**Hand-over after the visit: gripper for dusty robot cells**

The customer builds robot cells that load castings into grinding and blasting machines. Their open grippers jam with grit. They want a shielded two-jaw pneumatic parallel gripper, 400 a year.

**Work**
- Payload 4 kg, castings often oily. Grip 500 N at each jaw, closed, at 6 bar.
- Nominal stroke 25 mm in all, at 100 mm/s. Both jaws move together and centre the part within 0.1 mm.
- Each jaw stands a static 750 N at its finger face, pulling away from the wrist.
- Life: 5 million strokes.

**Air and signals**
- Supply 4 to 7 bar through G1/8 ports. The jaws must open fully at 4 bar. The robot's valve feeds the closing side when its power is off.
- If a hose bursts, the full payload stays gripped. With no air left at all, 1 kg stays held at rest.
- A spare line gives clean air at up to 0.5 bar.
- 24 V signals for open and closed. Switches must be changeable on the wrist.

**Fit**
- Fingers are the customer's: up to 40 mm wide, reaching up to 100 mm from the jaw's centre line. They bolt to the jaws' outer ends with four M8 on 23 x 15.5 mm and two 6 mm dowels 15.5 mm apart.
- Wrist plate: four M8 on 44 x 76 mm, two 6 mm dowels 76 mm apart. Some cells mount it by one side: M8 on 76 x 36 mm, dowels 76 mm apart.
- Hoses and leads aside: 130 mm high from the wrist plate, 90 mm wide, 165 mm long with the jaws open. Mass 3 kg at most.

**Surroundings:** abrasive dust and coolant mist.

**Our maker** has milling, turning, grinding, sheet-metal and assembly shops, and regular suppliers for castings, forgings, extrusions, mouldings, springs, sintered parts, heat treatment and plating.

---

### What an oily casting asks of the jaws

At a friction of 0.1, 4 kg needs 4 x 9.81 / (2 x 0.1) = 196 N a jaw at rest. The required 500 N leaves room for robot motion. Four other cases set sizes: 7 bar in the cylinder, 750 N pulling a jaw off its guide, a 100 mm finger tilting the jaw, and loss of air.

### One upright piston, two jaws

One piston across the jaw travel drives both jaws through 45 degree ramps, so 12.5 mm of piston gives 12.5 mm at each jaw.

| Option | Result at the brief's limits | Verdict |
|---|---|---|
| Upright piston, 45 degree ramps | 117 mm high | chosen |
| Ramps at 30 degrees to the piston axis | more force, but 21.7 mm piston stroke; cylinder and channel each grow 9.2 mm, to 135 mm | too high |
| Two pistons along the travel, joined by rack and pinion | each over 32 mm bore on air alone; two sets of seals; tooth play between the jaws | worse centring |
| Jaws that stop at the middle | 36 mm guided when open, against 68 mm; equal guidance costs 64 mm of length | too long |
| Spring that holds 4 kg alone | about 767 N when open, against 882 N of air at 4 bar | 115 N left for seals and wipers: may not open |

### Bore and spring

Ramps and guides at a friction of 0.1 pass on tan(45° - 5.7°) - 0.1 = 72 %. Two jaws at 500 N therefore need 1,390 N. A 53 mm bore with a 12 mm rod pulls 2,093 mm² x 0.6 MPa = 1,256 N, and a spring round the rod adds 283 N. That gives 1,539 x 0.72 / 2 = 554 N a jaw. Piston and rod seal rub along 204 mm; taken at 0.4 N/mm they drag by 82 N, which leaves 1,457 x 0.72 / 2 = 525 N. A 50 mm bore would leave 473 N, and a 40 mm bore gives about 350 N even without drag. A 63 mm bore with the same 7 mm walls and side fitting comes just over 90 mm in width.

The spring has 4 mm wire, 36 mm outside diameter and 4.5 active coils, so 17.7 N/mm. It pushes 504 N with the jaws open. At 4 bar the piston lifts with 882 N, leaving 378 N for drag. Wire stress reaches 8 x 504 x 32 x 1.17 / (π x 4³) = 750 MPa every stroke, so the wire must be a dynamic grade and shot peened.

### Jaws that pass each other

Each jaw has a full-width head and a half-width arm reaching 32 mm past the centre. The arms lie side by side, and both jaws are the same part, turned half round. Open, a jaw is still guided over 68 mm.

The 750 N acts 17.4 mm outside the guide when open, so the top plate takes 750 x (67.6 + 17.4) / 67.6 = 943 N at its end. That is 8.6 mm outside the screw line, so the two M6 screws there carry 943 x 87.6 / 79 / 2 = 523 N each, against about 8 kN of preload at 9.6 N m.

Long fingers cost grip. At 100 mm, guide friction cuts 500 N to 500 / (1 + 0.2 x 100 / 80) = 400 N. The customer must still say whether the 500 N is meant at the jaw or at such a fingertip. There, 525 / 1.25 = 420 N misses it, and a reach of 20 mm at most or more piston force would be needed.

### Crossed wedge and rod

The wedge is two crossed bars, one in a slanted slot in each arm. Closed, each loaded ramp bears over about 8.5 x 8.1 mm. At 7 bar that is 1,124 N / 69 mm² = 16.3 MPa, on ground, greased steel.

The rod screws into the wedge. Its weakest section, an 8.6 mm relief round a 4.2 mm hole, has 44 mm². The greatest pull, 1,465 + 504 N, puts 45 MPa there; tightening the joint to 15 N m puts about 170 MPa. A bush and the piston's band guide the rod. A 4 mm pin in the top plate stands in its upper end and shares the side load if one finger touches first.

Closed, the wedge lands on the channel floor. Open, the piston lands on a shoulder with the wedge 0.5 mm under the plate.

### Holding on without air

A pilot-operated check valve on the closing port traps the air if a hose bursts. Its pilot comes from the opening chamber, and a button vents it for service. The robot's valve feeds this port when its power is off, so a power cut doesn't open the jaws. With no air left, the spring gives 283 / 2 x 0.72 = 102 N a jaw, or 81 N with the longest fingers. That holds 1.6 kg at rest. Should the seals still drag by the full 82 N, (283 - 82) / 2 x 0.72 = 72 N a jaw, or 58 N with the longest fingers, holds 1.2 kg.

### Keeping grit out

A steel shield at each end leaves about 0.25 mm round the jaw. A felt frame behind it rubs on the jaw. The spare air line feeds the channel through an M5 nipple and a groove in the jaw, so leakage flows outward.

### Pieces

At 400 a year, stock material suits every piece. The body needs cutting on six sides even if it starts as a casting.

| Piece | Material | Process and what it asks |
|---|---|---|
| Cylinder body | 7075-T6 | milled, hard anodised, bore honed; cylinder cut from below, channel from above |
| Top plate | stainless 420 | milled, hardened, ground flat |
| Jaw (2) | 42CrMo4 | milled, induction hardened, ground, plated; slot open for the wheel |
| Wedge | 42CrMo4 | milled, induction hardened, ground; relief at the crossing |
| Piston rod | 42CrMo4 | turned, hardened, ground, chromed, polished |
| Piston | 6061-T6 | turned, spring pocket milled |
| Bore cap | 6061-T6 | turned, anodised |
| Closing spring | spring steel | coiled, ends ground, shot peened, phosphated |
| Spring seat | stainless 304 | laser cut, tumbled |
| Shield (2) | stainless 304 | laser cut, tumbled |
| Wiper (2) | felt | cut from sheet |

### Bought parts, air and leads

Bought parts are screws, pins, O-rings, rod bush, guide band, magnet ring, retaining ring, fittings, pilot tube, switches with M8 plugs, a lead clip and a label. Two G1/8 ports in the rear end carry flow controls for 6 mm tube. At 100 mm/s the air runs at 2,206 x 100 / 7.07 = 31 m/s in the 3 mm passages.

Two magnetic switches sit in T-slots on the right side. Each goes in through a pocket above the slot, so it can be changed on the wrist. Their leads run back through one clip.

### Assembly and service

1. Press in the bush and fold the rod seal into its groove from the open channel.
2. Join rod and wedge, grease ramps and guides, slide a jaw on from each side, and lower the group in.
3. Fit the top plate with its pins.
4. From below, fit seat, spring and piston. The M6 piston screw has four turns in the rod before it starts to draw the spring down 16 mm.
5. Fit cap and retaining ring, unloaded.
6. Add wipers, shields, fittings and switches; test for leaks.

Wipers change with the finger off. Piston seals need a base-mounted gripper off the wrist, and the rod seal needs a full strip.

### Check against the brief

| Target | Verdict |
|---|---|
| 400 a year | met: no piece needs a casting or moulding tool |
| 500 N a jaw | to be tested: 554 N calculated before seal drag, 525 N after it (step 1); 420 N at the tips of 100 mm fingers, a miss if the 500 N is meant there |
| 4 kg payload | missed in fast moves with flat fingers: 80 N of friction against 39 N of weight with 100 mm fingers; it slips when lifted at 80 / 4 - 9.8 = 10 m/s² (step 2) |
| Stroke 25 mm | met: 2 x 12.5 mm nominal |
| 100 mm/s; centring 0.1 mm | to be tested |
| 750 N a jaw | met by calculation: plate 943 x 48.5 / 4 / (8.6 x 5.5² / 6) = 264 MPa even if only the strip outside the screw line carries it, and 420 yields at 345 MPa before hardening; screws as above |
| Opens at 4 bar | to be tested: 378 N spare |
| Grip after hose burst | to be tested for leakage |
| 1 kg without air | to be tested: 1.6 kg calculated before seal drag, 1.2 kg after it |
| 5 million strokes; dust and mist | to be tested |
| Ports, clean air and signals | met: G1/8 ports, M5 nipple for the spare line, two 24 V switches changed through their pockets |
| Finger and wrist patterns | met; 41 mm between shield screw heads |
| 130 x 90 x 165 mm | met: 117 x 80 x 146 mm with fittings, pilot tube aside |
| 3 kg | to be weighed: 2.85 kg estimated |

Weak spots:
- Grip depends on the MoS2 grease. At a friction of 0.17 it falls to about 390 N after seal drag (step 3).
- The spring's life depends on its wire grade and peening. Neither is in the model yet; before release the spring maker must name a grade that stands 421 to 750 MPa for 5 million strokes.
- Only 1.3 mm of metal separates the retaining ring's groove from the switch slots. At 7 bar the cap presses on the ring with 0.7 x 2,552 = 1,786 N; the stress in that wall is still to be worked out.
- The pilot tube loops 54 mm behind the body and can snag. It needs a guard or a clip, which has yet to be drawn.

Still to do. None of this is in the model that follows; 1, 2 and the open points above on spring, groove wall and pilot tube hold up its release, 3 the first delivery.
1. Ask the customer where the 500 N is meant, and measure the grip at 6 bar. Each jaw reaches 500 N as long as seals and guide band together drag by less than 1,539 - 1,390 = 149 N.
2. Have the customer shape the fingers to reach round the casting, so that it no longer hangs on friction alone. To be worked out with them: where each casting can be held from below, and how hard the robot stops in an emergency.
3. Find in the life test how often ramps and guides need fresh grease, and whether the M5 port can deliver it or the top plate must come off.

design.py (build123d, millimetres) builds the pieces and their assembly, and ends with product, the parts list, where each made piece names the folder of its shop programs. Its other words: bodies: what moves as one, the first standing still; joins: how the copies of a body hold; joints: a tree, each at 0 in the pose drawn; flexible: thin and springy; stops: copies that meet at the end of a range; loops: pins that close a linkage; springs: their two ends; cables: drawn only; order: each copy with the way it comes from, and how far; show: about six seconds of the product at work; stands: false if it is held, hung or bolted down; mounted: what a wall, door or bench holds; along: threaded on before the wire is fixed; part_of: the larger machine; yearly: how many are made in a year; spec: the ratings, loads, sizes and flows of such a product; drives: what moves each axis; tools: tool points with their payload; tolerances: datums, sizes and fits that matter, by piece. Part 1 of 2:

FILE: design.py
"""Shielded two-jaw pneumatic parallel gripper with a double wedge and a closing spring, jaws closed.

The jaws travel along y, the piston along z. Raising the piston opens them.
"""

from math import radians, sqrt, tan
from typing import NamedTuple

from build123d import *


class Bore(NamedTuple):
    """A tapped, reamed or ground blind hole: size and depth, its drill and drilled depth, its countersunk mouth."""

    d: float
    depth: float
    drill: float
    drilled: float
    mouth: float
    pitch: float = 0


DRILL_POINT = 140
EDGE = 0.5  # chamfer on outside edges
BREAK = 0.3  # chamfer on small edges
ROOT_R = 0.5  # in the inside corners of hardened pieces

# Outline of body and top plate
WIDTH, LENGTH, CORNER = 67, 100, 3.5
BODY_H, PLATE_T = 111.5, 5.5
TOP_Z = BODY_H + PLATE_T

# Jaw channel and stroke
CHANNEL_W, CHANNEL_H = 38, 32
FLOOR_Z = BODY_H - CHANNEL_H
JAW_Z = BODY_H - CHANNEL_H / 2
STROKE = 12.5  # of the piston and of each jaw

# Jaw
GUIDE_PLAY, LIFT_PLAY = 0.1, 0.08  # across and upward; anodising and plating take 0.045 and 0.02 of them
JAW_W, JAW_H, JAW_EDGE = CHANNEL_W - GUIDE_PLAY, CHANNEL_H - LIFT_PLAY, 0.8
JAW_FACE = 53  # from the centre, closed; a finger up to 40 wide passes between the shield screws
HEAD_BACK, ARM_TIP = 33, 32  # from the centre, closed
ARM_INNER = 0.02  # from the middle; the arms slide on each other, hard and unplated
FINGER_PITCH = (23, 15.5)
FINGER_THREAD = Bore(8, 13, 6.8, 16, 8.6, 1.25)  # ISO 261 M8
FINGER_DOWEL = Bore(6, 10, 5.8, 12, 7.2)  # H7 for ISO 8734 dowels
VENT_W, VENT_DEPTH = 4, 1.2  # groove for purge air and grease in the arm's back

# Double wedge: two crossed bars with ramps at 45 degrees
SLOT_DEPTH, SLOT_SPAN = 10, 35  # the slanted slot in each arm; its span is along the travel
RAMP_PLAY, SIDE_PLAY = 0.06, 0.12
WEDGE_W, WEDGE_H, WEDGE_L = 2 * SLOT_DEPTH - SIDE_PLAY, 19, 50
BAR_T = (SLOT_SPAN - RAMP_PLAY) / sqrt(2)  # from ramp to ramp
BAR_RELIEF, BAR_EDGE = 0.8, 1  # each bar is cut past the middle and chamfered, to clear the unground roots
WEDGE_Z = FLOOR_Z + WEDGE_H / 2  # closed, it stands on the channel's floor, which takes the spring's load
PIN_ROOM, ROD_ROOM, TOOTH_LAND = 3, 19, 1.5  # the slot's corners are cut back for centre pin and rod

# Top plate
PLATE_PITCH = (48.5, 79)
PLATE_HOLE, PLATE_SINK, SINK_ANGLE = 6.6, 16, 120  # a flat cone opens each countersink above the head
PLATE_SCREW_L, PLATE_HEAD = 20, 13.44  # ISO 10642 M6
HEAD_SUNK = (PLATE_SINK - PLATE_HEAD) / 2 / tan(radians(SINK_ANGLE / 2))
PLATE_THREAD = Bore(6, 17, 5, 20, 6.6, 1)
DOWEL_D, DOWEL_L, PIN_D, PIN_L, PIN_SUNK = 6, 16, 4, 23.8, 0.5  # ISO 8734 dowels, DIN 5402-3 needle roller
PRESS, SLIP = 0.02, 0.03  # the pins are tight in the plate and free in the body, whose guide walls must not bulge
DOWEL_SEAT = Bore(DOWEL_D + SLIP, 12, 5.8, 14, 6.6)

# Shield, wiper and label
SHIELD_W, SHIELD_H, SHIELD_T, SHIELD_R = 53.5, 42, 1.2, 0.5
SHIELD_Z = TOP_Z - SHIELD_H / 2
SHIELD_GAP, SHIELD_HOLE, SHIELD_PITCH = 0.2, 2.9, (46, 23)
SHIELD_SCREW_L = 6
SHIELD_THREAD = Bore(2.5, 5.5, 2.05, 6.3, 2.8, 0.45)
WIPER_T, WIPER_BAND, WIPER_R, WIPER_GRIP = 2, 2, 2.5, 0.4  # the jaw squeezes the felt by 15 %
REBATE_DEPTH = 1.6  # the shield squeezes the felt by 20 %
REBATE_W, REBATE_H = CHANNEL_W + 2 * WIPER_BAND, CHANNEL_H + 2 * WIPER_BAND
MOUTH_R = BREAK + EDGE  # in the corners of the chamfer round the channel's mouth
LABEL_W, LABEL_H, LABEL_T, LABEL_R, LABEL_Z = 46, 20.5, 0.2, 0.8, 34

# Cylinder, from the base up
CLIP_BORE, CLIP_Z, CLIP_T = 58, 3, 2
CLIP_GROOVE_D, CLIP_GROOVE_W = 61, 2.15  # DIN 472
CAP_BORE, CAP_LEAD, CAP_ANGLE = 57, 0.8, 30  # narrower, so that the cap's seal passes the groove untouched
CAP_D, CAP_T, CAP_PLAY = CAP_BORE - 0.1, 6.5, 0.4  # pushed to its seat, the cap leaves the whole groove free
CAP_Z = CLIP_Z + CLIP_T
CAP_SEAT_Z = CAP_Z + CAP_T + CAP_PLAY
CAP_BOSS_D, CAP_BOSS_H = 30, 4
CAP_PULLER = Bore(5, 5, 4.2, 7, 5.4, 0.8)
CAP_SEAL, CAP_GROOVE_D, CAP_GROOVE_W = (53, 2), 53.8, 2.7
BORE, LEAD_ANGLE, BORE_LEAD, MOUTH_LEAD = 53, 15, 5, 2  # the lower passages end in the lead-in, clear of the passing seal
PISTON_GAP = 1  # the piston never meets the cap, so that cap and ring go in and out unloaded
PISTON_Z = CAP_Z + CAP_T + PISTON_GAP
PISTON_D, PISTON_H, BOSS_D, BOSS_H = BORE - 0.4, 25.5, 40, 3  # the boss backs the spring's pocket, and the air enters round it
SHOULDER_Z = PISTON_Z + PISTON_H + STROKE
PISTON_SEAL, BAND_PLAY, BAND_SLIT = (47.5, 3), 0.04, 2  # the seal is squeezed by 12 %
SEAL_GROOVE, MAGNET_GROOVE, BAND_GROOVE = (47.7, 6, 4), (47, 12, 4.2), (50, 18, 5.6)  # root diameter, start, width
MAGNET_D, MAGNET_BORE, MAGNET_H, MAGNET_SPLIT = 52.2, 47.1, 4, 0.6  # two halves, laid in from the side
POCKET_D, HUB_D, POCKET_FLOOR = 37.5, 20, 5.5
SOCKET_DEPTH, SOCKET_LEAD = 8, 0.5
HUB_SEAL, HUB_GROOVE = (12, 1.5), (14.4, 20.5, 2)
PISTON_HOLE, PISTON_CBORE, PISTON_CBORE_DEPTH = 6.6, 11, 7.5
PISTON_SCREW_L = 30  # it has 4 turns in the rod while the spring is still free
SPRING_WIRE, SPRING_D, SPRING_COILS, SPRING_FREE, SPRING_FITTED = 4, 36, 4.5, 62, 46  # 283 N closed, 504 N open
SPRING_Z = PISTON_Z + POCKET_FLOOR
SEAT_D, SEAT_HOLE, SEAT_T = 37, 13.2, 1.5  # clear of the rod wherever it lies in its pocket
ROOF_Z = SPRING_Z + SPRING_FITTED + SEAT_T
BUSH_D, BUSH_H, BUSH_PRESS, ROD_HOLE = 14, 8, 0.04, 12.4  # ISO 3547 wrapped bush, oversize as sold
ROD_SEAL, GLAND_D, GLAND_H, GLAND_LIP = (12, 2.5), 16.3, 3.3, 1.5  # a closed groove under the channel's floor; squeeze 13 %
GLAND_Z = FLOOR_Z - GLAND_LIP - GLAND_H

# Piston rod
ROD_BORE = 12  # of bush, piston socket and wedge pilot
ROD_D = ROD_BORE - 0.04  # as ground; the polished chrome adds 0.02, which makes it 12 f7
ROD_Z = PISTON_Z + PISTON_H - SOCKET_DEPTH
PILOT_DEPTH = 4
ROD_SHOULDER = WEDGE_Z - WEDGE_H / 2 + PILOT_DEPTH - ROD_Z
ROD_L = WEDGE_Z + WEDGE_H / 2 - EDGE - ROD_Z
STUD_D, STUD_PITCH, STUD_CHAMFER, RELIEF_D, RELIEF_W = 10, 1, 0.7, 8.6, 2
ROD_LEAD = 2
NECK_D, NECK_Z, NECK_L = 11, 15, 9  # thinner than the rod seal's bore, which so passes the flats untouched
FLATS, FLATS_L, FLATS_R = 9, 5, 2
ROD_THREAD = Bore(6, 22, 5, 25, 6.4, 1)
# Bush and band guide the rod. The pin stands up to 0.07 off their axis, and bears only when one finger touches first.
PIN_GUIDE = Bore(PIN_D + 0.2, 19, 4, 20.5, 4.8)  # its play also vents it

# Air ports in the rear end: the lower opens, the upper closes
PORT = Bore(9.728, 8, 8.8, 10.5, 10.2, 0.907)  # ISO 228 G1/8
PORT_X, OPEN_PORT_Z, CLOSE_PORT_Z, PASSAGE_D = 10, 14, 58, 3
PILOT_PORT, PILOT_X = Bore(5, 6, 4.2, PORT.drilled, 5.4, 0.8), -PORT_X  # M5, from the opening side to the check valve's pilot
PASSAGES = ((PORT_X, OPEN_PORT_Z, 30), (PORT_X, CLOSE_PORT_Z, 38), (PILOT_X, OPEN_PORT_Z, 30))  # x, z and drilled depth

# Right side: shallow land, purge port, switch slots
LAND_Z, LAND_H, LAND_DEPTH = 98.5, 11, 0.3
PURGE_Y, PURGE_Z, PURGE_FACE_D = 14, 106.5, 8.5
PURGE = Bore(5, 6, 4.2, 15, 5.4, 0.8)  # M5, drilled into the channel
NIPPLE_D, NIPPLE_L = 4, 13.5
TSLOT_Y, TSLOT_END = 16.5, 58
TSLOT_MOUTH, TSLOT_W, TSLOT_LIP, TSLOT_DEPTH = 5.2, 6.5, 1.4, 4.6  # for T-slot cylinder switches
ENTRY_W, ENTRY_L, ENTRY_Z = 8, 26, 65  # a switch is changed through it while the gripper stays on the wrist
CLAMP_Y, CLAMP_Z, CLAMP_TAB = 41, 39, 10  # the leads' clamp, and from its loop to its screw
CLAMP_THREAD = Bore(4, 9, 3.3, 11, 4.4, 0.7)

# Mounting faces
MOUNT_THREAD = Bore(8, 16, 6.8, 20, 8.6, 1.25)  # ISO 261 M8
MOUNT_DOWEL = Bore(6, 8, 5.8, 10, 6.6)  # H7 for ISO 8734 dowels
MOUNT_SPAN, BASE_SPAN, SIDE_SPAN, SIDE_Z = 76, 44, 36, 50

# Bought switches and fittings
SWITCH_L, SWITCH_PLAY, SWITCH_BLOCK, SWITCH_PROUD = 22, 0.2, 12, 5
SWITCH_SCREW_AT, SWITCH_SCREW_L, SWITCH_LEAD_AT = -8, 4, 7  # from the sensing point
SWITCH_Z = PISTON_Z + MAGNET_GROOVE[1] + MAGNET_GROOVE[2] / 2  # level with the magnet, closed
LEAD_D, LEAD_X = 2.6, WIDTH / 2 + SWITCH_PROUD / 2
CLAMP_BORE, CLAMP_D, CLAMP_W, CLAMP_T, CLAMP_HOLE, CLAMP_SCREW_L = 5, 8, 9, 1, 4.3, 8  # DIN 3016-1, tight on two leads
PLUG_D, PLUG_L, PLUG_Y, PLUG_X = 10, 32, 88, (26, 40)  # IEC 61076-2-104 M8
ELBOW_D, ELBOW_Z, ELBOW_REACH, ELBOW_BORE, TUBE_D = 15, 12, 23, 4, 6
CHECK_D, CHECK_H, CHECK_TOP = 14, 16, 30  # the check valve's barrel, and its pilot socket above the body's face
PILOT_TUBE, PILOT_BORE, PUSH_IN_D, PUSH_IN_L, PUSH_IN_DEPTH = 4, 2.5, 8.3, 15, 10
PORT_SEAL, PORT_GLAND, M5_SEAL, M5_GLAND = (10, 1.5), (13.8, 1.15), (5, 1), (7.6, 0.78)  # in the fittings' collars

BOTTOM = (Align.CENTER, Align.CENTER, Align.MIN)
UNDER = (Align.CENTER, Align.CENTER, Align.MAX)

# Faces of the body, normals outward
BASE = Plane((0, 0, 0), x_dir=(1, 0, 0), z_dir=(0, 0, -1))
DECK = Plane.XY.offset(BODY_H)
FRONT = Plane((0, -LENGTH / 2, 0), x_dir=(1, 0, 0), z_dir=(0, -1, 0))
REAR = Plane((0, LENGTH / 2, 0), x_dir=(-1, 0, 0), z_dir=(0, 1, 0))
RIGHT = Plane((WIDTH / 2, 0, 0), x_dir=(0, 1, 0), z_dir=(1, 0, 0))
LEFT = Plane((-WIDTH / 2, 0, 0), x_dir=(0, -1, 0), z_dir=(-1, 0, 0))


def grid(across, along, centre=(0, 0)):
    """The four corners of a hole pattern."""
    return [(centre[0] + i * across / 2, centre[1] + j * along / 2) for i, j in ((-1, -1), (1, -1), (1, 1), (-1, 1))]


PLATE_SCREWS = grid(*PLATE_PITCH)
PLATE_DOWELS = [(side * PLATE_PITCH[0] / 2, 0) for side in (-1, 1)]
SHIELD_SCREWS = grid(*SHIELD_PITCH, (0, SHIELD_Z))
FINGER_SCREWS = grid(*FINGER_PITCH)
FINGER_DOWELS = [(0, side * FINGER_PITCH[1] / 2) for side in (-1, 1)]
AIR_PORTS = [(-PORT_X, OPEN_PORT_Z), (-PORT_X, CLOSE_PORT_Z)]
PILOT_AT = (-PILOT_X, OPEN_PORT_Z)
BASE_SCREWS = grid(BASE_SPAN, MOUNT_SPAN)
BASE_DOWELS = [(0, side * MOUNT_SPAN / 2) for side in (-1, 1)]
SIDE_SCREWS = grid(MOUNT_SPAN, SIDE_SPAN, (0, SIDE_Z))
SIDE_DOWELS = [(side * MOUNT_SPAN / 2, SIDE_Z) for side in (-1, 1)]


def octagon(w, h, corner):
    """A rectangle with chamfered corners, anticlockwise."""
    x, y = w / 2, h / 2
    return [(-x + corner, -y), (x - corner, -y), (x, -y + corner), (x, y - corner),
            (x - corner, y), (-x + corner, y), (-x, y - corner), (-x, -y + corner)]


def lead(length, angle=LEAD_ANGLE):
    """How far a seal's lead-in of that length opens."""
    return length * tan(radians(angle))


def point(d):
    """The height of a drill's point."""
    return d / 2 / tan(radians(DRILL_POINT / 2))


def slot_flanks():
    """The two flanks of the slanted slot in a jaw as (y, z), from the floor up: head side, tip side."""
    middle, half, z = JAW_Z - WEDGE_Z, SLOT_SPAN / 2, JAW_H / 2
    head, tip = middle - half, middle + half
    land = ARM_TIP - TOOTH_LAND
    return ([(head - z, -z), (-PIN_ROOM, -PIN_ROOM - head), (-PIN_ROOM, z)],
            [(ROD_ROOM, -z), (ROD_ROOM, ROD_ROOM - tip), (land, land - tip), (ARM_TIP, land - tip)])


def turned(profile):
    """A solid of revolution about z from its (radius, z) outline."""
    with BuildPart() as solid:
        with BuildSketch(Plane.XZ):
            Polygon(*profile, align=None)
        revolve(axis=Axis.Z)
    return solid.part


def hole(bore):
    """The room of a blind hole, its mouth at the origin."""
    r, core, mouth = bore.d / 2, bore.drill / 2, bore.mouth / 2
    return turned([(0, 0), (mouth, 0), (r, r - mouth), (r, -bore.depth), (core, -bore.depth),
                   (core, -bore.drilled), (0, -bore.drilled - point(bore.drill))])


def drilled(d, depth):
    """The room of a plain drilled hole, its mouth at the origin."""
    return turned([(0, 0), (d / 2, 0), (d / 2, -depth), (0, -depth - point(d))])


def make_cylinder_body():
    mouth, cap, bore, pocket = CLIP_BORE / 2, CAP_BORE / 2, BORE / 2, POCKET_D / 2
    bush, rod, gland = BUSH_D / 2, ROD_HOLE / 2, GLAND_D / 2
    groove_end = CLIP_Z + CLIP_GROOVE_W
    cylinder = turned([
        (0, 0), (mouth + lead(MOUTH_LEAD), 0), (mouth, MOUTH_LEAD),
        (mouth, CLIP_Z), (CLIP_GROOVE_D / 2, CLIP_Z), (CLIP_GROOVE_D / 2, groove_end),
        (cap + lead(CAP_LEAD, CAP_ANGLE), groove_end), (cap, groove_end + CAP_LEAD),
        (cap, CAP_SEAT_Z), (bore + lead(BORE_LEAD), CAP_SEAT_Z), (bore, CAP_SEAT_Z + BORE_LEAD),
        (bore, SHOULDER_Z), (pocket + EDGE, SHOULDER_Z), (pocket, SHOULDER_Z + EDGE), (pocket, ROOF_Z),
        (bush + BREAK, ROOF_Z), (bush, ROOF_Z + BREAK), (bush, ROOF_Z + BUSH_H), (rod, ROOF_Z + BUSH_H),
        (rod, GLAND_Z), (gland, GLAND_Z), (gland, GLAND_Z + GLAND_H), (rod, GLAND_Z + GLAND_H),
        (rod, FLOOR_Z - BREAK), (rod + BREAK, FLOOR_Z), (0, FLOOR_Z)])
    holes = [
        (DECK, PLATE_SCREWS, hole(PLATE_THREAD)),
        (DECK, PLATE_DOWELS, hole(DOWEL_SEAT)),
        (FRONT, SHIELD_SCREWS, hole(SHIELD_THREAD)),
        (REAR, SHIELD_SCREWS, hole(SHIELD_THREAD)),
        (BASE, BASE_SCREWS, hole(MOUNT_THREAD)),
        (BASE, BASE_DOWELS, hole(MOUNT_DOWEL)),
        (LEFT, SIDE_SCREWS, hole(MOUNT_THREAD)),
        (LEFT, SIDE_DOWELS, hole(MOUNT_DOWEL)),
        (REAR, AIR_PORTS, hole(PORT)),
        (REAR, [PILOT_AT], hole(PILOT_PORT)),
        *[(REAR, [(-x, z)], drilled(PASSAGE_D, depth)) for x, z, depth in PASSAGES],
        (RIGHT.offset(-LAND_DEPTH), [(PURGE_Y, PURGE_Z)], hole(PURGE)),
        (RIGHT, [(CLAMP_Y, CLAMP_Z + CLAMP_TAB)], hole(CLAMP_THREAD)),
    ]
    with BuildPart() as body:
        with BuildSketch():
            Polygon(*octagon(WIDTH, LENGTH, CORNER), align=None)
        extrude(amount=BODY_H)
        rims = body.edges().group_by(Axis.Z)
        chamfer(rims[0] + rims[-1], EDGE)
        # Jaw channel, with a rebate for the wiper at each end
        with Locations(DECK):
            Box(CHANNEL_W, LENGTH, CHANNEL_H, align=UNDER, mode=Mode.SUBTRACT)
        with BuildSketch(FRONT, REAR):
            with Locations((0, BODY_H)):
                RectangleRounded(REBATE_W, 2 * (CHANNEL_H + WIPER_BAND), WIPER_R)
        extrude(amount=-REBATE_DEPTH, mode=Mode.SUBTRACT)
        # Chamfer round each mouth, where the jaw bears hardest
        for end in (FRONT, REAR):
            with BuildSketch(end.offset(-REBATE_DEPTH)):
                with Locations((0, BODY_H)):
                    RectangleRounded(CHANNEL_W + 2 * BREAK, 2 * (CHANNEL_H + BREAK), MOUTH_R)
            extrude(amount=-EDGE, taper=45, mode=Mode.SUBTRACT)
        add(cylinder, mode=Mode.SUBTRACT)
        # Land along the right side, and the spot face of the purge port
        with BuildSketch(RIGHT):
            with Locations((0, LAND_Z)):
                Rectangle(LENGTH, LAND_H)
            with Locations((PURGE_Y, PURGE_Z)):
                Circle(PURGE_FACE_D / 2)
        extrude(amount=-LAND_DEPTH, mode=Mode.SUBTRACT)
        # T-slots for the switches, open at the base, each with an entry pocket at its upper end
        for width, start in ((TSLOT_MOUTH, 0), (TSLOT_W, TSLOT_LIP)):
            with BuildSketch(RIGHT.offset(-start)):
                with Locations((-TSLOT_Y, 0), (TSLOT_Y, 0)):
                    SlotCenterToCenter(2 * TSLOT_END, width, rotation=90)
            extrude(amount=start - TSLOT_DEPTH, mode=Mode.SUBTRACT)
        with BuildSketch(RIGHT):
            with Locations((-TSLOT_Y, ENTRY_Z), (TSLOT_Y, ENTRY_Z)):
                SlotOverall(ENTRY_L, ENTRY_W, rotation=90)
        extrude(amount=-TSLOT_DEPTH, mode=Mode.SUBTRACT)
        for face, places, room in holes:
            with Locations(face):
                with Locations(*places):
                    add(room, mode=Mode.SUBTRACT)
    return body.part


def make_top_plate():
    with BuildPart() as plate:
        with BuildSketch():
            Polygon(*octagon(WIDTH, LENGTH, CORNER), align=None)
        extrude(amount=PLATE_T)
        rims = plate.edges().group_by(Axis.Z)
        chamfer(rims[0] + rims[-1], EDGE)
        # Rebates for the wipers' upper bands, chamfered where the jaws bear
        with BuildSketch() as rebates:
            with Locations((0, -LENGTH / 2 - WIPER_R), (0, LENGTH / 2 + WIPER_R)):
                RectangleRounded(REBATE_W + WIPER_R, 2 * (REBATE_DEPTH + WIPER_R), WIPER_R)
        extrude(amount=WIPER_BAND, mode=Mode.SUBTRACT)
        with BuildSketch():
            offset(rebates.sketch, BREAK, mode=Mode.ADD)
        extrude(amount=EDGE, taper=45, mode=Mode.SUBTRACT)
        roots = plate.edges().filter_by_position(Axis.Z, WIPER_BAND, WIPER_BAND).filter_by(lambda edge: abs(edge.center().Y) < LENGTH / 2 - BREAK / 10)
        fillet(roots, ROOT_R)
        with Locations(Plane.XY.offset(PLATE_T)):
            with Locations(*PLATE_SCREWS):
                CounterSinkHole(PLATE_HOLE / 2, PLATE_HEAD / 2 + HEAD_SUNK, counter_sink_angle=90)
                CounterSinkHole(PLATE_HOLE / 2, PLATE_SINK / 2, counter_sink_angle=SINK_ANGLE)
        # Dowels and centre pin go in from below
        with Locations(BASE):
            with Locations(*PLATE_DOWELS):
                CounterSinkHole((DOWEL_D - PRESS) / 2, (DOWEL_D - PRESS) / 2 + BREAK, counter_sink_angle=90)
            CounterSinkHole((PIN_D - PRESS) / 2, (PIN_D - PRESS) / 2 + BREAK, counter_sink_angle=90)
    return plate.part


def make_jaw():
    """Its origin lies on the piston's axis when it is closed; the finger face looks to -y."""
    face = Plane.XZ.offset(JAW_FACE)
    thread, dowel = hole(FINGER_THREAD), hole(FINGER_DOWEL)
    head_flank, tip_flank = slot_flanks()
    with BuildPart() as jaw:
        with BuildSketch(face):
            Polygon(*octagon(JAW_W, JAW_H, JAW_EDGE), align=None)
        extrude(amount=-(JAW_FACE + ARM_TIP))
        chamfer(jaw.edges().group_by(Axis.Y)[0], JAW_EDGE)
        # Behind the head, half of the width is left to the other jaw's arm
        with BuildSketch():
            with Locations((ARM_INNER, -HEAD_BACK)):
                RectangleRounded(JAW_W, LENGTH, ROOT_R, align=(Align.MAX, Align.MIN))
        extrude(amount=JAW_H, both=True, mode=Mode.SUBTRACT)
        # Slanted slot for the wedge
        with BuildSketch(Plane.YZ):
            Polygon(*tip_flank, (ARM_TIP, JAW_H / 2), *reversed(head_flank), align=None)
        extrude(amount=SLOT_DEPTH, mode=Mode.SUBTRACT)
        floor = jaw.edges().filter_by_position(Axis.X, SLOT_DEPTH, SLOT_DEPTH).filter_by(Plane.YZ)
        fillet(floor.filter_by(lambda edge: abs(edge.center().Z) < JAW_H / 2 - EDGE and edge.center().Y < ARM_TIP - EDGE), ROOT_R)
        # Groove from the purge port to the arm's tip
        with BuildSketch(Plane.YZ.offset(JAW_W / 2)):
            with Locations((ARM_TIP, PURGE_Z - JAW_Z)):
                SlotCenterToCenter(2 * (ARM_TIP - PURGE_Y), VENT_W)
        extrude(amount=-VENT_DEPTH, mode=Mode.SUBTRACT)
        with Locations(face):
            with Locations(*FINGER_SCREWS):
                add(thread, mode=Mode.SUBTRACT)
            with Locations(*FINGER_DOWELS):
                add(dowel, mode=Mode.SUBTRACT)
    return jaw.part


def make_wedge():
    side, ramp = WEDGE_W / 2, BAR_T / 2
    with BuildPart() as wedge:
        Box(WEDGE_W, WEDGE_L, WEDGE_H)
        # Each side is cut away, along the slope, down to one slanted bar
        for way in (1, -1):
            with BuildSketch(Plane((0, 0, 0), x_dir=(way, 0, 0), z_dir=(0, way, 1))) as cut:
                Polygon((-BAR_RELIEF, ramp), (side - BAR_EDGE, ramp), (side, ramp - BAR_EDGE), (side, WEDGE_L), (-BAR_RELIEF, WEDGE_L), align=None)
                fillet(cut.vertices().group_by(Axis.X)[0], ROOT_R)
                mirror(about=Plane.XZ)
            extrude(amount=WEDGE_L, both=True, mode=Mode.SUBTRACT)
        # Thread and pilot for the rod, which goes in with thread lock
        Hole(STUD_D / 2)
        with Locations(BASE.offset(WEDGE_H / 2)):
            CounterSinkHole(ROD_BORE / 2, ROD_BORE / 2 + BREAK, PILOT_DEPTH, counter_sink_angle=90)
    return wedge.part


def make_piston_rod():
    r, neck, stud = ROD_D / 2, NECK_D / 2, STUD_D / 2
    low, high, cone = NECK_Z - NECK_L / 2, NECK_Z + NECK_L / 2, (r - neck) / lead(1)
    thread, guide = hole(ROD_THREAD), hole(PIN_GUIDE)
    with BuildPart() as rod:
        with BuildSketch(Plane.XZ):
            Polygon((0, 0), (r - lead(ROD_LEAD), 0), (r, ROD_LEAD), (r, low - cone), (neck, low), (neck, high), (r, high + cone),
                    (r, ROD_SHOULDER - BREAK), (r - BREAK, ROD_SHOULDER),
                    (RELIEF_D / 2, ROD_SHOULDER), (RELIEF_D / 2, ROD_SHOULDER + RELIEF_W), (stud, ROD_SHOULDER + RELIEF_W),
                    (stud, ROD_L - STUD_CHAMFER), (stud - STUD_CHAMFER, ROD_L), (0, ROD_L), align=None)
        revolve(axis=Axis.Z)
        # Spanner flats on the neck, which never reaches the bush in work
        with BuildSketch(Plane.YZ):
            with Locations(*[(side * (FLATS / 2 + r), NECK_Z) for side in (-1, 1)]):
                RectangleRounded(ROD_D, FLATS_L + 2 * FLATS_R, FLATS_R)
        extrude(amount=r, both=True, mode=Mode.SUBTRACT)
        with Locations(BASE):
            add(thread, mode=Mode.SUBTRACT)
        with Locations((0, 0, ROD_L)):
            add(guide, mode=Mode.SUBTRACT)
    return rod.part


def make_piston():
    r, boss = PISTON_D / 2, BOSS_D / 2
    with BuildPart() as piston:
        with BuildSketch(Plane.XZ):
            Polygon((0, 0), (boss - BREAK, 0), (boss, BREAK), (boss, BOSS_H), (r - EDGE, BOSS_H), (r, BOSS_H + EDGE),
                    (r, PISTON_H - EDGE), (r - EDGE, PISTON_H), (0, PISTON_H), align=None)
            # Grooves for seal, magnet and guide band, and the spring's pocket
            for root, start, width in (SEAL_GROOVE, MAGNET_GROOVE, BAND_GROOVE):
                with Locations((root / 2, start)):
                    Rectangle(r, width, align=Align.MIN, mode=Mode.SUBTRACT)
            with Locations((HUB_D / 2, POCKET_FLOOR)):
                Rectangle((POCKET_D - HUB_D) / 2, PISTON_H, align=Align.MIN, mode=Mode.SUBTRACT)
            with Locations((0, HUB_GROOVE[1])):
                Rectangle(HUB_GROOVE[0] / 2, HUB_GROOVE[2], align=Align.MIN, mode=Mode.SUBTRACT)
        revolve(axis=Axis.Z)
        chamfer(piston.edges().group_by(Axis.Z)[-1].filter_by(GeomType.CIRCLE).sort_by(SortBy.RADIUS)[1], EDGE)
        with Locations((0, 0, PISTON_H)):
            CounterSinkHole(ROD_BORE / 2, ROD_BORE / 2 + SOCKET_LEAD, SOCKET_DEPTH, counter_sink_angle=90)
        with Locations(BASE):
            CounterBoreHole(PISTON_HOLE / 2, PISTON_CBORE / 2, PISTON_CBORE_DEPTH)
    return piston.part


def make_bore_cap():
    r, boss = CAP_D / 2, CAP_BOSS_D / 2
    puller = hole(CAP_PULLER)
    with BuildPart() as cap:
        with BuildSketch(Plane.XZ):
            Polygon((0, -CAP_BOSS_H), (boss - EDGE, -CAP_BOSS_H), (boss, EDGE - CAP_BOSS_H), (boss, 0), (r - BREAK, 0), (r, BREAK),
                    (r, CAP_T - BREAK), (r - BREAK, CAP_T), (0, CAP_T), align=None)
            with Locations((CAP_GROOVE_D / 2, CAP_T / 2)):
                Rectangle(r, CAP_GROOVE_W, align=(Align.MIN, Align.CENTER), mode=Mode.SUBTRACT)
        revolve(axis=Axis.Z)
        with Locations(BASE.offset(CAP_BOSS_H)):
            add(puller, mode=Mode.SUBTRACT)
    return cap.part


def ring(outer, inner, height):
    with BuildPart() as tube:
        with BuildSketch():
            Circle(outer / 2)
            Circle(inner / 2, mode=Mode.SUBTRACT)
        extrude(amount=height)
    return tube.part


def make_closing_spring():
    """The room that the coils take, jaws closed."""
    return ring(SPRING_D, SPRING_D - 2 * SPRING_WIRE, SPRING_FITTED)


def make_spring_seat():
    return ring(SEAT_D, SEAT_HOLE, SEAT_T)


def make_shield():
    with BuildPart() as shield:
        with BuildSketch():
            RectangleRounded(SHIELD_W, SHIELD_H, SHIELD_R)
            with Locations((0, JAW_Z - SHIELD_Z)):
                Rectangle(CHANNEL_W + 2 * SHIELD_GAP, CHANNEL_H + 2 * SHIELD_GAP, mode=Mode.SUBTRACT)
            with Locations(*grid(*SHIELD_PITCH)):
                Circle(SHIELD_HOLE / 2, mode=Mode.SUBTRACT)
        extrude(amount=SHIELD_T)
    return shield.part


def make_wiper():
    with BuildPart() as wiper:
        with BuildSketch():
            RectangleRounded(REBATE_W, REBATE_H, WIPER_R)
            Polygon(*octagon(CHANNEL_W - 2 * WIPER_GRIP, CHANNEL_H - 2 * WIPER_GRIP, JAW_EDGE), align=None, mode=Mode.SUBTRACT)
        extrude(amount=WIPER_T)
    return wiper.part




def make_label():
    with BuildPart() as label:
        with BuildSketch():
            RectangleRounded(LABEL_W, LABEL_H, LABEL_R)
        extrude(amount=LABEL_T)
    return label.part


def make_o_ring(bore, cord):
    with BuildPart() as seal:
        Torus((bore + cord) / 2, cord / 2)
    return seal.part


def make_rod_bush():
    return ring(BUSH_D + BUSH_PRESS, ROD_BORE, BUSH_H)


def make_magnet_ring():
    """One half of it, on the side of +x."""
    with BuildPart() as half:
        with BuildSketch():
            Circle(MAGNET_D / 2)
            Circle(MAGNET_BORE / 2, mode=Mode.SUBTRACT)
            split(bisect_by=Plane.YZ.offset(MAGNET_SPLIT / 2))
        extrude(amount=MAGNET_H / 2, both=True)
    return half.part


def make_guide_band():
    with BuildPart() as band:
        with BuildSketch():
            Circle((BORE - BAND_PLAY) / 2)
            Circle(BAND_GROOVE[0] / 2, mode=Mode.SUBTRACT)
            Rectangle(BAND_SLIT, BORE, align=(Align.CENTER, Align.MAX), mode=Mode.SUBTRACT)
        extrude(amount=BAND_GROOVE[2])
    return band.part


def make_pin(d, length):
    with BuildPart() as pin:
        Cylinder(d / 2, length, align=BOTTOM)
        chamfer(pin.edges().filter_by(GeomType.CIRCLE), d / 10)
    return pin.part


def socket_screw(profile, top, key, depth):
    """A turned screw with a hexagon socket in its top."""
    blank = turned(profile)
    with BuildPart() as screw:
        add(blank)
        with BuildSketch(Plane.XY.offset(top)):
            RegularPolygon(key / 2, 6, major_radius=False)
        extrude(amount=-depth, mode=Mode.SUBTRACT)
    return screw.part


def make_plate_screw():
    head, r, end = PLATE_HEAD / 2, PLATE_THREAD.d / 2, -PLATE_SCREW_L
    return socket_screw([(0, 0), (head, 0), (r, r - head), (r, end + 0.6), (r - 0.6, end), (0, end)], 0, 4, 2.6)


def cap_screw(d, length, head, key):
    r, rim, edge = d / 2, head / 2, d / 10
    return socket_screw([(0, d), (rim - edge, d), (rim, d - edge), (rim, 0), (r, 0), (r, edge - length), (r - edge, -length), (0, -length)], d, key, 0.55 * d)


def make_piston_screw():
    return cap_screw(ROD_THREAD.d, PISTON_SCREW_L, 10, 5)


def make_clamp_screw():
    return cap_screw(CLAMP_THREAD.d, CLAMP_SCREW_L, 7, 3)


def make_set_screw():
    end = -SWITCH_SCREW_L
    return socket_screw([(0, 0), (1.25, 0), (1.25, end + 0.3), (0.95, end), (0, end)], 0, 1.3, 1.5)


def make_shield_screw():
    r, head, high, end = SHIELD_THREAD.d / 2, 2.5, 2.1, -SHIELD_SCREW_L
    with BuildPart() as screw:
        with BuildSketch(Plane.XZ):
            with BuildLine():
                Polyline((1.2, high), (0, high), (0, end), (r - 0.3, end), (r, end + 0.3), (r, 0), (head, 0), (head, 0.9))
                RadiusArc((head, 0.9), (1.2, high), -1.5)
            make_face()
        revolve(axis=Axis.Z)
        # Cross recess
        for wing in (Plane.XZ, Plane.YZ):
            with BuildSketch(wing):
                Polygon((-1.5, high), (-0.4, 0.6), (0.4, 0.6), (1.5, high), align=None)
            extrude(amount=0.3, both=True, mode=Mode.SUBTRACT)
    return screw.part


def make_retaining_ring():
    band, lug, gap = 5, 6.8, 8
    eyes = [(side * (gap / 2 + lug / 2), 4 - CLIP_GROOVE_D / 2 + lug / 5) for side in (-1, 1)]
    with BuildPart() as clip:
        with BuildSketch():
            Circle(CLIP_GROOVE_D / 2)
            with Locations((0, -1)):
                Circle(CLIP_GROOVE_D / 2 - band + 1, mode=Mode.SUBTRACT)
            with Locations(*eyes):
                Circle(lug / 2)
                Circle(1.25, mode=Mode.SUBTRACT)
            Rectangle(gap + 1, CLIP_GROOVE_D, align=(Align.CENTER, Align.MAX), mode=Mode.SUBTRACT)
        extrude(amount=CLIP_T)
    return clip.part


def collar(thread, length, gland, d, height):
    """Outline of a fitting's stud and of its collar, which holds an O-ring."""
    return [(0, -length), (thread / 2, -length), (thread / 2, gland[1]), (gland[0] / 2, gland[1]), (gland[0] / 2, 0), (d / 2, 0), (d / 2, height)]


def make_flow_control():
    """Banjo elbow with a needle throttle; its stud points to -z and its tube socket to +x."""
    with BuildPart() as elbow:
        with BuildSketch(Plane.XZ):
            Polygon(*collar(PORT.d, 6, PORT_GLAND, ELBOW_D, 2), (0, 2), align=None)
        revolve(axis=Axis.Z)
        with BuildSketch(Plane.XY.offset(2)):
            RegularPolygon(6.5, 6, major_radius=False)
        extrude(amount=3.5)
        with Locations((0, 0, ELBOW_Z)):
            Cylinder(ELBOW_D / 2, 13)
        with BuildSketch(Plane.XY.offset(ELBOW_Z + 6.5)):
            RegularPolygon(4, 6, major_radius=False)
        extrude(amount=2.5)
        Cylinder(2, 25, align=BOTTOM)
        with Locations((0, 0, 24)):
            Cylinder(4.5, 4, align=BOTTOM)
        with Locations(Plane((0, 0, ELBOW_Z), z_dir=(1, 0, 0))):
            Cylinder(5.5, ELBOW_REACH - 2.5, align=BOTTOM)
            Cylinder(4, ELBOW_REACH, align=BOTTOM)
            with Locations((0, 0, ELBOW_REACH)):
                Cylinder(5, 1, align=UNDER)
                CounterBoreHole(ELBOW_BORE / 2 - 0.25, TUBE_D / 2, 14, ELBOW_REACH)
        with Locations((0, 0, ELBOW_Z + ELBOW_BORE / 2)):
            Cylinder(ELBOW_BORE / 2, 2 * ELBOW_Z, align=UNDER, mode=Mode.SUBTRACT)
    return elbow.part


def make_check_valve():
    """A flow control with a second barrel for the check valve: pilot socket on top, exhaust button at the end."""
    elbow, reach = make_flow_control(), PORT_X - PILOT_X
    with BuildPart() as valve:
        add(elbow)
        with Locations((-ELBOW_BORE, 0, ELBOW_Z)):
            Box(reach - ELBOW_BORE, 10, 11, align=(Align.MAX, Align.CENTER, Align.CENTER))
        with Locations((-reach, 0, ELBOW_Z)):
            Cylinder(CHECK_D / 2, CHECK_H)
            Cylinder(PUSH_IN_D / 2, CHECK_TOP - ELBOW_Z, align=BOTTOM)
        with Locations(Plane((-reach, 0, ELBOW_Z), z_dir=(-1, 0, 0))):
            Cylinder(2.5, CHECK_D / 2 + 3, align=BOTTOM)
        with Locations((-reach, 0, CHECK_TOP)):
            Hole(PILOT_TUBE / 2, PUSH_IN_DEPTH)
    return valve.part


def make_pilot_fitting():
    """Straight push-in fitting; its stud points to -z."""
    r = PUSH_IN_D / 2
    with BuildPart() as union:
        with BuildSketch(Plane.XZ):
            Polygon(*collar(PILOT_PORT.d, 4, M5_GLAND, PUSH_IN_D, PUSH_IN_L - 2.5), (r - 1, PUSH_IN_L - 2.5), (r - 1, PUSH_IN_L - 1),
                    (r, PUSH_IN_L - 1), (r, PUSH_IN_L), (0, PUSH_IN_L), align=None)
        revolve(axis=Axis.Z)
        with BuildSketch(Plane.XY.offset(1.5)):
            RegularPolygon(4.5, 6, major_radius=False)
        extrude(amount=4)
        with Locations((0, 0, PUSH_IN_L)):
            CounterBoreHole(PILOT_BORE / 2, PILOT_TUBE / 2, PUSH_IN_DEPTH)
    return union.part


def make_purge_nipple():
    r = NIPPLE_D / 2
    with BuildPart() as nipple:
        with BuildSketch(Plane.XZ):
            Polygon(*collar(PURGE.d, 4, M5_GLAND, 8.3, 1.5), (r - 0.3, 1.5), (r - 0.3, NIPPLE_L - 4),
                    (r + 0.2, NIPPLE_L - 4), (r, NIPPLE_L - 0.2), (r - 0.2, NIPPLE_L), (0, NIPPLE_L), align=None)
        revolve(axis=Axis.Z)
        with BuildSketch(Plane.XY.offset(1.5)):
            RegularPolygon(3.5, 6, major_radius=False)
        extrude(amount=3)
        Hole(1.1)
    return nipple.part


def make_switch():
    """Its origin is the sensing point, in the body's side face; y runs along the slot."""
    foot, neck = TSLOT_W - SWITCH_PLAY, TSLOT_MOUTH - SWITCH_PLAY
    with BuildPart() as switch:
        with Locations((0, 0, -TSLOT_LIP)):
            Box(foot, SWITCH_L, TSLOT_DEPTH - TSLOT_LIP - SWITCH_PLAY, align=UNDER)
        Box(neck, SWITCH_L, TSLOT_LIP, align=UNDER)
        with Locations((0, (SWITCH_L - SWITCH_BLOCK) / 2, 0)):
            Box(neck, SWITCH_BLOCK, SWITCH_PROUD, align=BOTTOM)
        chamfer(switch.edges().group_by(Axis.Z)[-1], EDGE)
        with Locations((0, SWITCH_SCREW_AT, 0)):
            Hole(1.25)
    return switch.part


def make_lead_clamp():
    """A P-clip lying on z = 0: the leads run along x, and its tab points to +y."""
    with BuildPart() as clamp:
        with BuildSketch():
            with Locations((0, CLAMP_TAB / 2)):
                Rectangle(CLAMP_W, CLAMP_TAB)
            with Locations((0, CLAMP_TAB)):
                Circle(CLAMP_W / 2)
                Circle(CLAMP_HOLE / 2, mode=Mode.SUBTRACT)
        extrude(amount=CLAMP_T)
        with BuildSketch(Plane.YZ):
            with Locations((0, CLAMP_D / 2)):
                Circle(CLAMP_D / 2)
                Circle(CLAMP_BORE / 2, mode=Mode.SUBTRACT)
        extrude(amount=CLAMP_W / 2, both=True)
    return clamp.part


def make_plug():
    """Three-pole M8 plug along z, its lead entering at the origin."""
    r = PLUG_D / 2
    with BuildPart() as plug:
        with BuildSketch(Plane.XZ):
            Polygon((0, 0), (2.2, 0), (3, 8), (r - 0.5, 10), (r - 0.5, 20), (r, 20), (r, 26), (4, 26), (4, PLUG_L),
                    (2.9, PLUG_L), (2.9, 26), (0, 26), align=None)
        revolve(axis=Axis.Z)
        with Locations((-1.7, 0, 26), (1.7, 0, 26), (0, 1.7, 26)):
            Cylinder(0.5, 5, align=BOTTOM)
    return plug.part


def on(face, u, v, out=0, turn=0):
    """A place on a face of the body."""
    return face.location * Location((u, v, out), (0, 0, turn))


def middle(groove):
    return groove[1] + groove[2] / 2

if __name__ == "__main__":
    jaw, shield, wiper, switch = make_jaw(), make_shield(), make_wiper(), make_switch()
    plate_screw, shield_screw, set_screw = make_plate_screw(), make_shield_screw(), make_set_screw()
    dowel, magnet, plug = make_pin(DOWEL_D, DOWEL_L), make_magnet_ring(), make_plug()
    switches = [(TSLOT_Y, SWITCH_Z), (-TSLOT_Y, SWITCH_Z + STROKE)]
    assembly = Compound(children=[
        Location((0, 0, 0)) * make_cylinder_body(),  # Cylinder body-1
        Location((0, 0, BODY_H)) * make_top_plate(),  # Top plate-1
        Location((0, 0, JAW_Z)) * jaw,  # Jaw-1
        Location((0, 0, JAW_Z), (0, 0, 180)) * jaw,  # Jaw-2
        Location((0, 0, WEDGE_Z)) * make_wedge(),  # Wedge-1
        Location((0, 0, ROD_Z)) * make_piston_rod(),  # Piston rod-1
        Location((0, 0, PISTON_Z)) * make_piston(),  # Piston-1
        Location((0, 0, CAP_Z)) * make_bore_cap(),  # Bore cap-1
        Location((0, 0, SPRING_Z)) * make_closing_spring(),  # Closing spring-1
        Location((0, 0, ROOF_Z - SEAT_T)) * make_spring_seat(),  # Spring seat-1
        *[on(end, 0, SHIELD_Z) * shield for end in (FRONT, REAR)],  # Shield
        *[on(end, 0, JAW_Z, -(REBATE_DEPTH + WIPER_T) / 2) * wiper for end in (FRONT, REAR)],  # Wiper
        on(FRONT, 0, LABEL_Z) * make_label(),  # Label-1
        *[Location((x, y, TOP_Z - HEAD_SUNK)) * plate_screw for x, y in PLATE_SCREWS],  # Plate screw, thread lock
        *[on(end, u, v, SHIELD_T, 30) * shield_screw for end in (FRONT, REAR) for u, v in SHIELD_SCREWS],  # Shield screw, thread lock
        on(BASE, 0, 0, -PISTON_Z - PISTON_CBORE_DEPTH) * make_piston_screw(),  # Piston screw, thread lock-1
        *[Location((x, y, TOP_Z - PIN_SUNK - DOWEL_L)) * dowel for x, y in PLATE_DOWELS],  # Dowel
        Location((0, 0, TOP_Z - PIN_SUNK - PIN_L)) * make_pin(PIN_D, PIN_L),  # Centre pin-1
        Location((0, 0, ROOF_Z)) * make_rod_bush(),  # Rod bush-1
        Location((0, 0, GLAND_Z + GLAND_H / 2)) * make_o_ring(*ROD_SEAL),  # Rod seal-1
        Location((0, 0, PISTON_Z + middle(SEAL_GROOVE))) * make_o_ring(*PISTON_SEAL),  # Piston seal-1
        Location((0, 0, PISTON_Z + middle(HUB_GROOVE))) * make_o_ring(*HUB_SEAL),  # Hub seal-1
        Location((0, 0, CAP_Z + CAP_T / 2)) * make_o_ring(*CAP_SEAL),  # Cap seal-1
        *[Location((0, 0, PISTON_Z + middle(MAGNET_GROOVE)), (0, 0, turn)) * magnet for turn in (0, 180)],  # Magnet ring
        Location((0, 0, PISTON_Z + BAND_GROOVE[1])) * make_guide_band(),  # Guide band-1
        Location((0, 0, CLIP_Z)) * make_retaining_ring(),  # Retaining ring-1
        on(REAR, *AIR_PORTS[0], turn=180) * make_flow_control(),  # Flow control-1
        on(REAR, *AIR_PORTS[1], turn=180) * make_check_valve(),  # Check valve-1
        *[on(REAR, u, v, PORT_GLAND[1] / 2) * make_o_ring(*PORT_SEAL) for u, v in AIR_PORTS],  # Port seal
        on(REAR, *PILOT_AT) * make_pilot_fitting(),  # Pilot fitting-1
        on(REAR, *PILOT_AT, M5_GLAND[1] / 2) * make_o_ring(*M5_SEAL),  # Pilot seal-1
        on(RIGHT, PURGE_Y, PURGE_Z, -LAND_DEPTH) * make_purge_nipple(),  # Purge nipple-1
        on(RIGHT, PURGE_Y, PURGE_Z, M5_GLAND[1] / 2 - LAND_DEPTH) * make_o_ring(*M5_SEAL),  # Purge seal-1
        *[on(RIGHT, y, z) * switch for y, z in switches],  # Position sensor
        *[on(RIGHT, y, z + SWITCH_SCREW_AT, SWITCH_SCREW_L - TSLOT_DEPTH) * set_screw for y, z in switches],  # Sensor set screw
        on(RIGHT, CLAMP_Y, CLAMP_Z) * make_lead_clamp(),  # Lead clamp-1
        on(RIGHT, CLAMP_Y, CLAMP_Z + CLAMP_TAB, CLAMP_T) * make_clamp_screw(),  # Clamp screw, thread lock-1
        *[Location((x, PLUG_Y, PLUG_D / 2), (-90, 0, 0)) * plug for x in PLUG_X],  # Sensor plug
    ])

PLATE_SCREW, SHIELD_SCREW, PISTON_SCREW, CLAMP_SCREW = (f"{name} screw, thread lock" for name in ("Plate", "Shield", "Piston", "Clamp"))
RAMP = 1 / sqrt(2)


def male(d, pitch, length):
    return [{"male": True, "d": d, "pitch": pitch, "from": [0, 0, 0], "to": [0, 0, -length]}]


def fitting(name, copy, seal, way):
    """A fitting takes its O-ring, and is then screwed in."""
    return [{"group": name, "steps": [{"put": [copy]}, {"put": [seal], "from": [-v for v in way], "travel": 10}]},
            {"put": [f"@{name}"], "from": way, "travel": 15}]


def air(port_z, chamber):
    """From the tube socket of a flow control into its side of the piston."""
    return {"of": "air", "bar": 7, "in": [PORT_X + ELBOW_REACH - 2, LENGTH / 2 + ELBOW_Z, port_z], "out": chamber, "bore": 2.5}


def switch_lead(y, z, side, plug_x):
    """From a switch, back along the side, through the lower (-1) or upper (1) half of the clamp, and down to its plug."""
    way = [[LEAD_X, slot + (TSLOT_MOUTH - SWITCH_PLAY) / 2, z + SWITCH_LEAD_AT] for slot in sorted({y, TSLOT_Y})]
    way += [[(WIDTH + CLAMP_D) / 2, CLAMP_Y + end * CLAMP_W / 2, CLAMP_Z + side * LEAD_D / 2] for end in (-1, 1)]
    way += [[plug_x, PLUG_Y, PLUG_D / 2]]
    return {"d": LEAD_D, "finish": "black rubber", "through": [["frame", place, [0, 1, 0]] for place in way]}


def pilot_tube():
    """From the pilot fitting, in a half circle, to the check valve's pilot socket."""
    rear, bend = LENGTH / 2, (CLOSE_PORT_Z - OPEN_PORT_Z) / 2
    way = [(rear + PUSH_IN_L - PUSH_IN_DEPTH, OPEN_PORT_Z, [0, 1, 0]), (rear + CHECK_TOP, OPEN_PORT_Z, [0, 1, 0]),
           (rear + CHECK_TOP + bend, OPEN_PORT_Z + bend, [0, 0, 1]),
           (rear + CHECK_TOP, CLOSE_PORT_Z, [0, -1, 0]), (rear + CHECK_TOP - PUSH_IN_DEPTH, CLOSE_PORT_Z, [0, -1, 0])]
    return {"d": PILOT_TUBE, "finish": "black plastic", "through": [["frame", [PILOT_X, y, z], heading] for y, z, heading in way]}


def faces(band, *places):
    """Plane faces that are held to plus or minus band."""
    return [{"at": list(place), "place": band} for place in places]


product = {
    "name": "Pneumatic parallel gripper, shielded, spring-closing",
    "yearly": 400,
    "pieces": {
        "Cylinder body": {"folder": "cylinder_body", "material": "aluminium 7075-T6", "finish": "#5f5a50 hard anodised aluminium"},
        "Top plate": {"folder": "top_plate", "material": "stainless steel 420", "finish": "polished stainless steel"},
        "Jaw": {"folder": "jaw", "material": "alloy steel 42CrMo4", "finish": "#8f8a86 matt nickel steel"},
        "Wedge": {"folder": "wedge", "material": "alloy steel 42CrMo4", "finish": "steel",
                  "threads": [{"male": False, "d": STUD_D, "pitch": STUD_PITCH, "from": [0, 0, PILOT_DEPTH - WEDGE_H / 2], "to": [0, 0, WEDGE_H / 2]}]},
        "Piston rod": {"folder": "piston_rod", "material": "alloy steel 42CrMo4", "finish": "chrome",
                       "threads": [{"male": True, "d": STUD_D, "pitch": STUD_PITCH, "from": [0, 0, ROD_L], "to": [0, 0, ROD_SHOULDER + RELIEF_W]}]},
        "Piston": {"folder": "piston", "material": "aluminium 6061-T6", "finish": "aluminium"},
        "Bore cap": {"folder": "bore_cap", "material": "aluminium 6061-T6", "finish": "anodised aluminium"},
        "Closing spring": {"folder": "closing_spring", "material": "spring steel", "finish": "#33343a phosphated steel"},
        "Spring seat": {"folder": "spring_seat", "material": "stainless steel 304", "finish": "stainless steel"},
        "Shield": {"folder": "shield", "material": "stainless steel 304", "finish": "stainless steel"},
        "Wiper": {"folder": "wiper", "material": "felt", "finish": "dark grey felt"},
        "Label": {"bought": "self-adhesive foil label 46 x 20.5", "material": "PET", "finish": "#e2e4e8 plastic", "grams": 0.3},
        PLATE_SCREW: {"bought": "ISO10642 M6x20", "finish": "blackened steel"},
        SHIELD_SCREW: {"bought": "ISO7045 M2.5x6", "finish": "zinc steel"},
        PISTON_SCREW: {"bought": "ISO4762 M6x30", "finish": "blackened steel"},
        "Dowel": {"bought": "hardened dowel pin ISO 8734 6 m6 x 16", "material": "bearing steel 100Cr6", "finish": "steel", "grams": 3.5},
        "Centre pin": {"bought": "needle roller DIN 5402-3 4 x 23.8 G2, 60 HRC", "material": "bearing steel 100Cr6", "finish": "steel", "grams": 2.3},
        "Rod bush": {"bought": "PTFE-lined wrapped bronze bush ISO 3547 12 x 14 x 8", "material": "phosphor bronze", "finish": "bronze", "grams": 2.6},
        "Rod seal": {"bought": "ORING 12x2.5", "material": "rubber NBR"},
        "Piston seal": {"bought": "ORING 47.5x3", "material": "rubber NBR"},
        "Hub seal": {"bought": "ORING 12x1.5", "material": "rubber NBR"},
        "Cap seal": {"bought": "ORING 53x2", "material": "rubber NBR"},
        "Port seal": {"bought": "ORING 10x1.5", "material": "rubber NBR"},
        "Purge seal": {"bought": "ORING 5x1", "material": "rubber NBR"},
        "Pilot seal": {"bought": "ORING 5x1", "material": "rubber NBR"},
        "Magnet ring": {"bought": "bonded NdFeB magnet, half ring 52.2 x 47.1 x 4, axial, 0.6 T", "material": "NdFeB", "finish": "dark grey paint", "grams": 4.6},
        "Guide band": {"bought": "split PTFE guide band 53 x 50 x 5.6", "material": "PTFE", "finish": "brown plastic", "flexible": True, "grams": 3.2},
        "Retaining ring": {"bought": "internal circlip DIN 472 58 x 2", "material": "spring steel", "finish": "blackened steel", "flexible": True, "grams": 10},
        "Flow control": {"bought": "elbow flow control G1/8 for 6 mm tube, meter-out, 10 bar", "material": "brass CW617N", "finish": "nickel", "grams": 22,
                         "threads": male(PORT.d, PORT.pitch, 6)},
        "Check valve": {"bought": "elbow flow control with pilot-operated check valve and exhaust button, G1/8 for 6 mm tube, 4 mm pilot, meter-out, 10 bar",
                        "material": "brass CW617N", "finish": "nickel", "grams": 40, "threads": male(PORT.d, PORT.pitch, 6)},
        "Pilot fitting": {"bought": "straight push-in fitting M5 for 4 mm tube, 10 bar", "material": "brass CW617N", "finish": "nickel", "grams": 4,
                          "threads": male(PILOT_PORT.d, PILOT_PORT.pitch, 4)},
        "Purge nipple": {"bought": "barbed nipple M5 for 3 mm bore tube", "material": "brass C360", "finish": "#26262a blackened brass", "grams": 2.5,
                         "threads": male(PURGE.d, PURGE.pitch, 4)},
        # Each sensor is sold as one with its set screw, lead and plug, which are listed apart
        "Position sensor": {"bought": "magnetic T-slot cylinder sensor, PNP, 24 V 100 mA", "material": "PA6", "finish": "black plastic", "grams": 4,
                            "threads": [{"male": False, "d": 2.5, "pitch": 0.45, "from": [0, SWITCH_SCREW_AT, 0], "to": [0, SWITCH_SCREW_AT, SWITCH_PLAY - TSLOT_DEPTH]}]},
        "Sensor set screw": {"bought": "ISO4026 M2.5x4"},
        "Lead clamp": {"bought": "rubber-lined P-clip DIN 3016-1 5 x 9", "material": "galvanised steel DX51D", "finish": "zinc steel", "grams": 2},
        CLAMP_SCREW: {"bought": "ISO4762 M4x8", "finish": "blackened steel"},
        "Sensor plug": {"bought": "moulded M8 connector plug, 3 poles, for the 24 V supply and the signal", "material": "TPU", "finish": "black plastic", "grams": 6},
    },
    "bodies": {
        "frame": ["Cylinder body-1"],
        "piston": ["Piston-1", "Piston rod-1", "Wedge-1", f"{PISTON_SCREW}-1", "Piston seal-1", "Hub seal-1", "Magnet ring-1", "Magnet ring-2", "Guide band-1"],
        "front jaw": ["Jaw-1"],
        "rear jaw": ["Jaw-2"],
    },
    "joins": [
        ["Dowel-1", "Top plate-1", "press"],
        ["Dowel-2", "Top plate-1", "press"],
        ["Centre pin-1", "Top plate-1", "press"],
        ["Rod bush-1", "Cylinder body-1", "press"],
        ["Retaining ring-1", "Cylinder body-1", "snap"],  # closed with pliers and let go in its groove
        ["Magnet ring-1", "Piston-1", "glue"],
        ["Magnet ring-2", "Piston-1", "glue"],
        ["Label-1", "Cylinder body-1", "glue"],
    ],
    "joints": [
        {"name": "piston", "type": "slide", "on": "frame", "moves": "piston", "at": [0, 0, WEDGE_Z], "axis": [0, 0, 1], "range": [0, STROKE]},
        {"name": "front jaw", "type": "slide", "on": "frame", "moves": "front jaw", "at": [0, -HEAD_BACK, JAW_Z], "axis": [0, -1, 0], "range": [0, STROKE]},
        {"name": "rear jaw", "type": "slide", "on": "frame", "moves": "rear jaw", "at": [0, HEAD_BACK, JAW_Z], "axis": [0, 1, 0], "range": [0, STROKE]},
    ],
    "loops": [
        {"between": ["front jaw", "piston"], "type": "slot", "at": [SLOT_DEPTH / 2, 0, WEDGE_Z], "axis": [1, 0, 0], "along": [0, RAMP, RAMP]},
        {"between": ["rear jaw", "piston"], "type": "slot", "at": [-SLOT_DEPTH / 2, 0, WEDGE_Z], "axis": [1, 0, 0], "along": [0, -RAMP, RAMP]},
    ],
    "stops": [
        {"joint": "piston", "at": 0, "between": ["Wedge-1", "Cylinder body-1"]},
        {"joint": "piston", "at": STROKE, "between": ["Piston-1", "Cylinder body-1"]},
    ],
    "springs": [{"copy": "Closing spring-1", "from": ["piston", [0, 0, SPRING_Z]], "to": ["frame", [0, 0, ROOF_Z - SEAT_T]]}],
    # 53 bore, 12 rod: rated is the air's pull at 6 bar, peak its pull at 7 bar; the spring's comes on top
    "drives": [{"joint": "piston", "by": ["Cylinder body-1", "Piston-1"], "rated": 1256, "peak": 1465, "speed": 100}],
    "tools": [{"on": "Jaw-1", "at": [0, -JAW_FACE, JAW_Z], "payload_kg": 4}],
    # Air, 4 to 7 bar, 6 for the full load: the robot's 5/2 valve feeds Flow control-1 (open) and Check valve-1 (close, also without power).
    # If a tube bursts or the supply is dumped, the check valve traps the closing air, and the jaws keep their grip on the full load.
    # It lets go when the opening side is fed, through the 4 mm PU tube from Pilot fitting-1, or by its button, before any service.
    # With no air left, the spring alone grips with 100 to 180 N a jaw before seal drag.
    # After it, at least 72 N, or 58 N with the longest fingers, holds 1.2 kg at rest at a friction of 0.1.
    # 24 V, 0.2 A from the robot's tool connector: Sensor plug-1 to Position sensor-1 (closed), Sensor plug-2 to Position sensor-2 (open).
    # Each lead has three cores of 0.14 mm2: +24 V, 0 V and the signal.
    "cables": [switch_lead(TSLOT_Y, SWITCH_Z, -1, PLUG_X[0]), switch_lead(-TSLOT_Y, SWITCH_Z + STROKE, 1, PLUG_X[1]), pilot_tube()],
    # Ramps, guides and centre pin take MoS2 high-pressure grease (friction 0.1 at most); bore, rod and seals take PTFE cylinder grease.
    "order": [
        {"put": ["Cylinder body-1"]},
        {"put": ["Rod bush-1"], "from": [0, 0, -1], "travel": 85},
        {"put": ["Rod seal-1"], "from": [0, 0, 1], "travel": 40},  # folded into its groove, in sight from the open channel
        {"group": "slides", "steps": [
            {"put": ["Wedge-1"]},
            {"put": ["Piston rod-1"], "from": [0, 0, -1], "travel": 25},  # screwed in by its flats, 15 N m, thread lock
            {"put": ["Jaw-1"], "from": [1, 0, 0], "travel": 45},
            {"put": ["Jaw-2"], "from": [-1, 0, 0], "travel": 45}]},
        {"put": ["@slides"], "from": [0, 0, 1], "travel": 95},
        {"group": "lid", "steps": [
            {"put": ["Top plate-1"]},
            {"put": ["Centre pin-1", "Dowel-1", "Dowel-2"], "from": [0, 0, -1], "travel": 10}]},
        {"put": ["@lid"], "from": [0, 0, 1], "travel": 35},
        {"put": [f"{PLATE_SCREW}-{n}" for n in range(1, 5)], "from": [0, 0, 1], "travel": 25},  # 9.6 N m
        {"put": ["Spring seat-1"], "from": [0, 0, -1], "travel": 75},
        {"put": ["Closing spring-1"], "from": [0, 0, -1], "travel": 75},  # it goes in at its free length
        {"group": "piston", "steps": [
            {"put": ["Piston-1"]},
            {"put": ["Hub seal-1"], "from": [0, 0, 1], "travel": 10},
            {"put": ["Piston seal-1"], "from": [0, 0, -1], "travel": 15},
            {"put": ["Magnet ring-1"], "from": [1, 0, 0], "travel": 30},  # in epoxy, both halves with north toward the rod
            {"put": ["Magnet ring-2"], "from": [-1, 0, 0], "travel": 30},
            {"put": ["Guide band-1"], "from": [0, 0, 1], "travel": 12}]},
        # The jaws are held shut, which keeps the rod down. The piston lies on the free spring, and its screw draws it the last 16 mm.
        {"put": ["@piston"], "from": [0, 0, -1], "travel": 45},
        {"put": [f"{PISTON_SCREW}-1"], "from": [0, 0, -1], "travel": 55},  # 5 N m, which the aluminium under its head bears
        {"group": "cap", "steps": [
            {"put": ["Bore cap-1"]},
            {"put": ["Cap seal-1"], "from": [0, 0, 1], "travel": 8}]},
        {"put": ["@cap"], "from": [0, 0, -1], "travel": 20},
        {"put": ["Retaining ring-1"], "from": [0, 0, -1], "travel": 10},
        {"put": ["Wiper-1"], "from": [0, -1, 0], "travel": 10},
        {"put": ["Shield-1"], "from": [0, -1, 0], "travel": 10},
        {"put": [f"{SHIELD_SCREW}-{n}" for n in range(1, 5)], "from": [0, -1, 0], "travel": 12},
        {"put": ["Wiper-2"], "from": [0, 1, 0], "travel": 10},
        {"put": ["Shield-2"], "from": [0, 1, 0], "travel": 10},
        {"put": [f"{SHIELD_SCREW}-{n}" for n in range(5, 9)], "from": [0, 1, 0], "travel": 12},
        *fitting("opening port", "Flow control-1", "Port seal-1", [0, 1, 0]),
        *fitting("closing port", "Check valve-1", "Port seal-2", [0, 1, 0]),
        *fitting("pilot port", "Pilot fitting-1", "Pilot seal-1", [0, 1, 0]),
        *fitting("purge port", "Purge nipple-1", "Purge seal-1", [1, 0, 0]),
        {"put": ["Position sensor-1"], "path": [[0, 0, ENTRY_Z - SWITCH_Z], [10, 0, 0]]},
        {"put": ["Position sensor-2"], "path": [[0, 0, ENTRY_Z - SWITCH_Z - STROKE], [10, 0, 0]]},
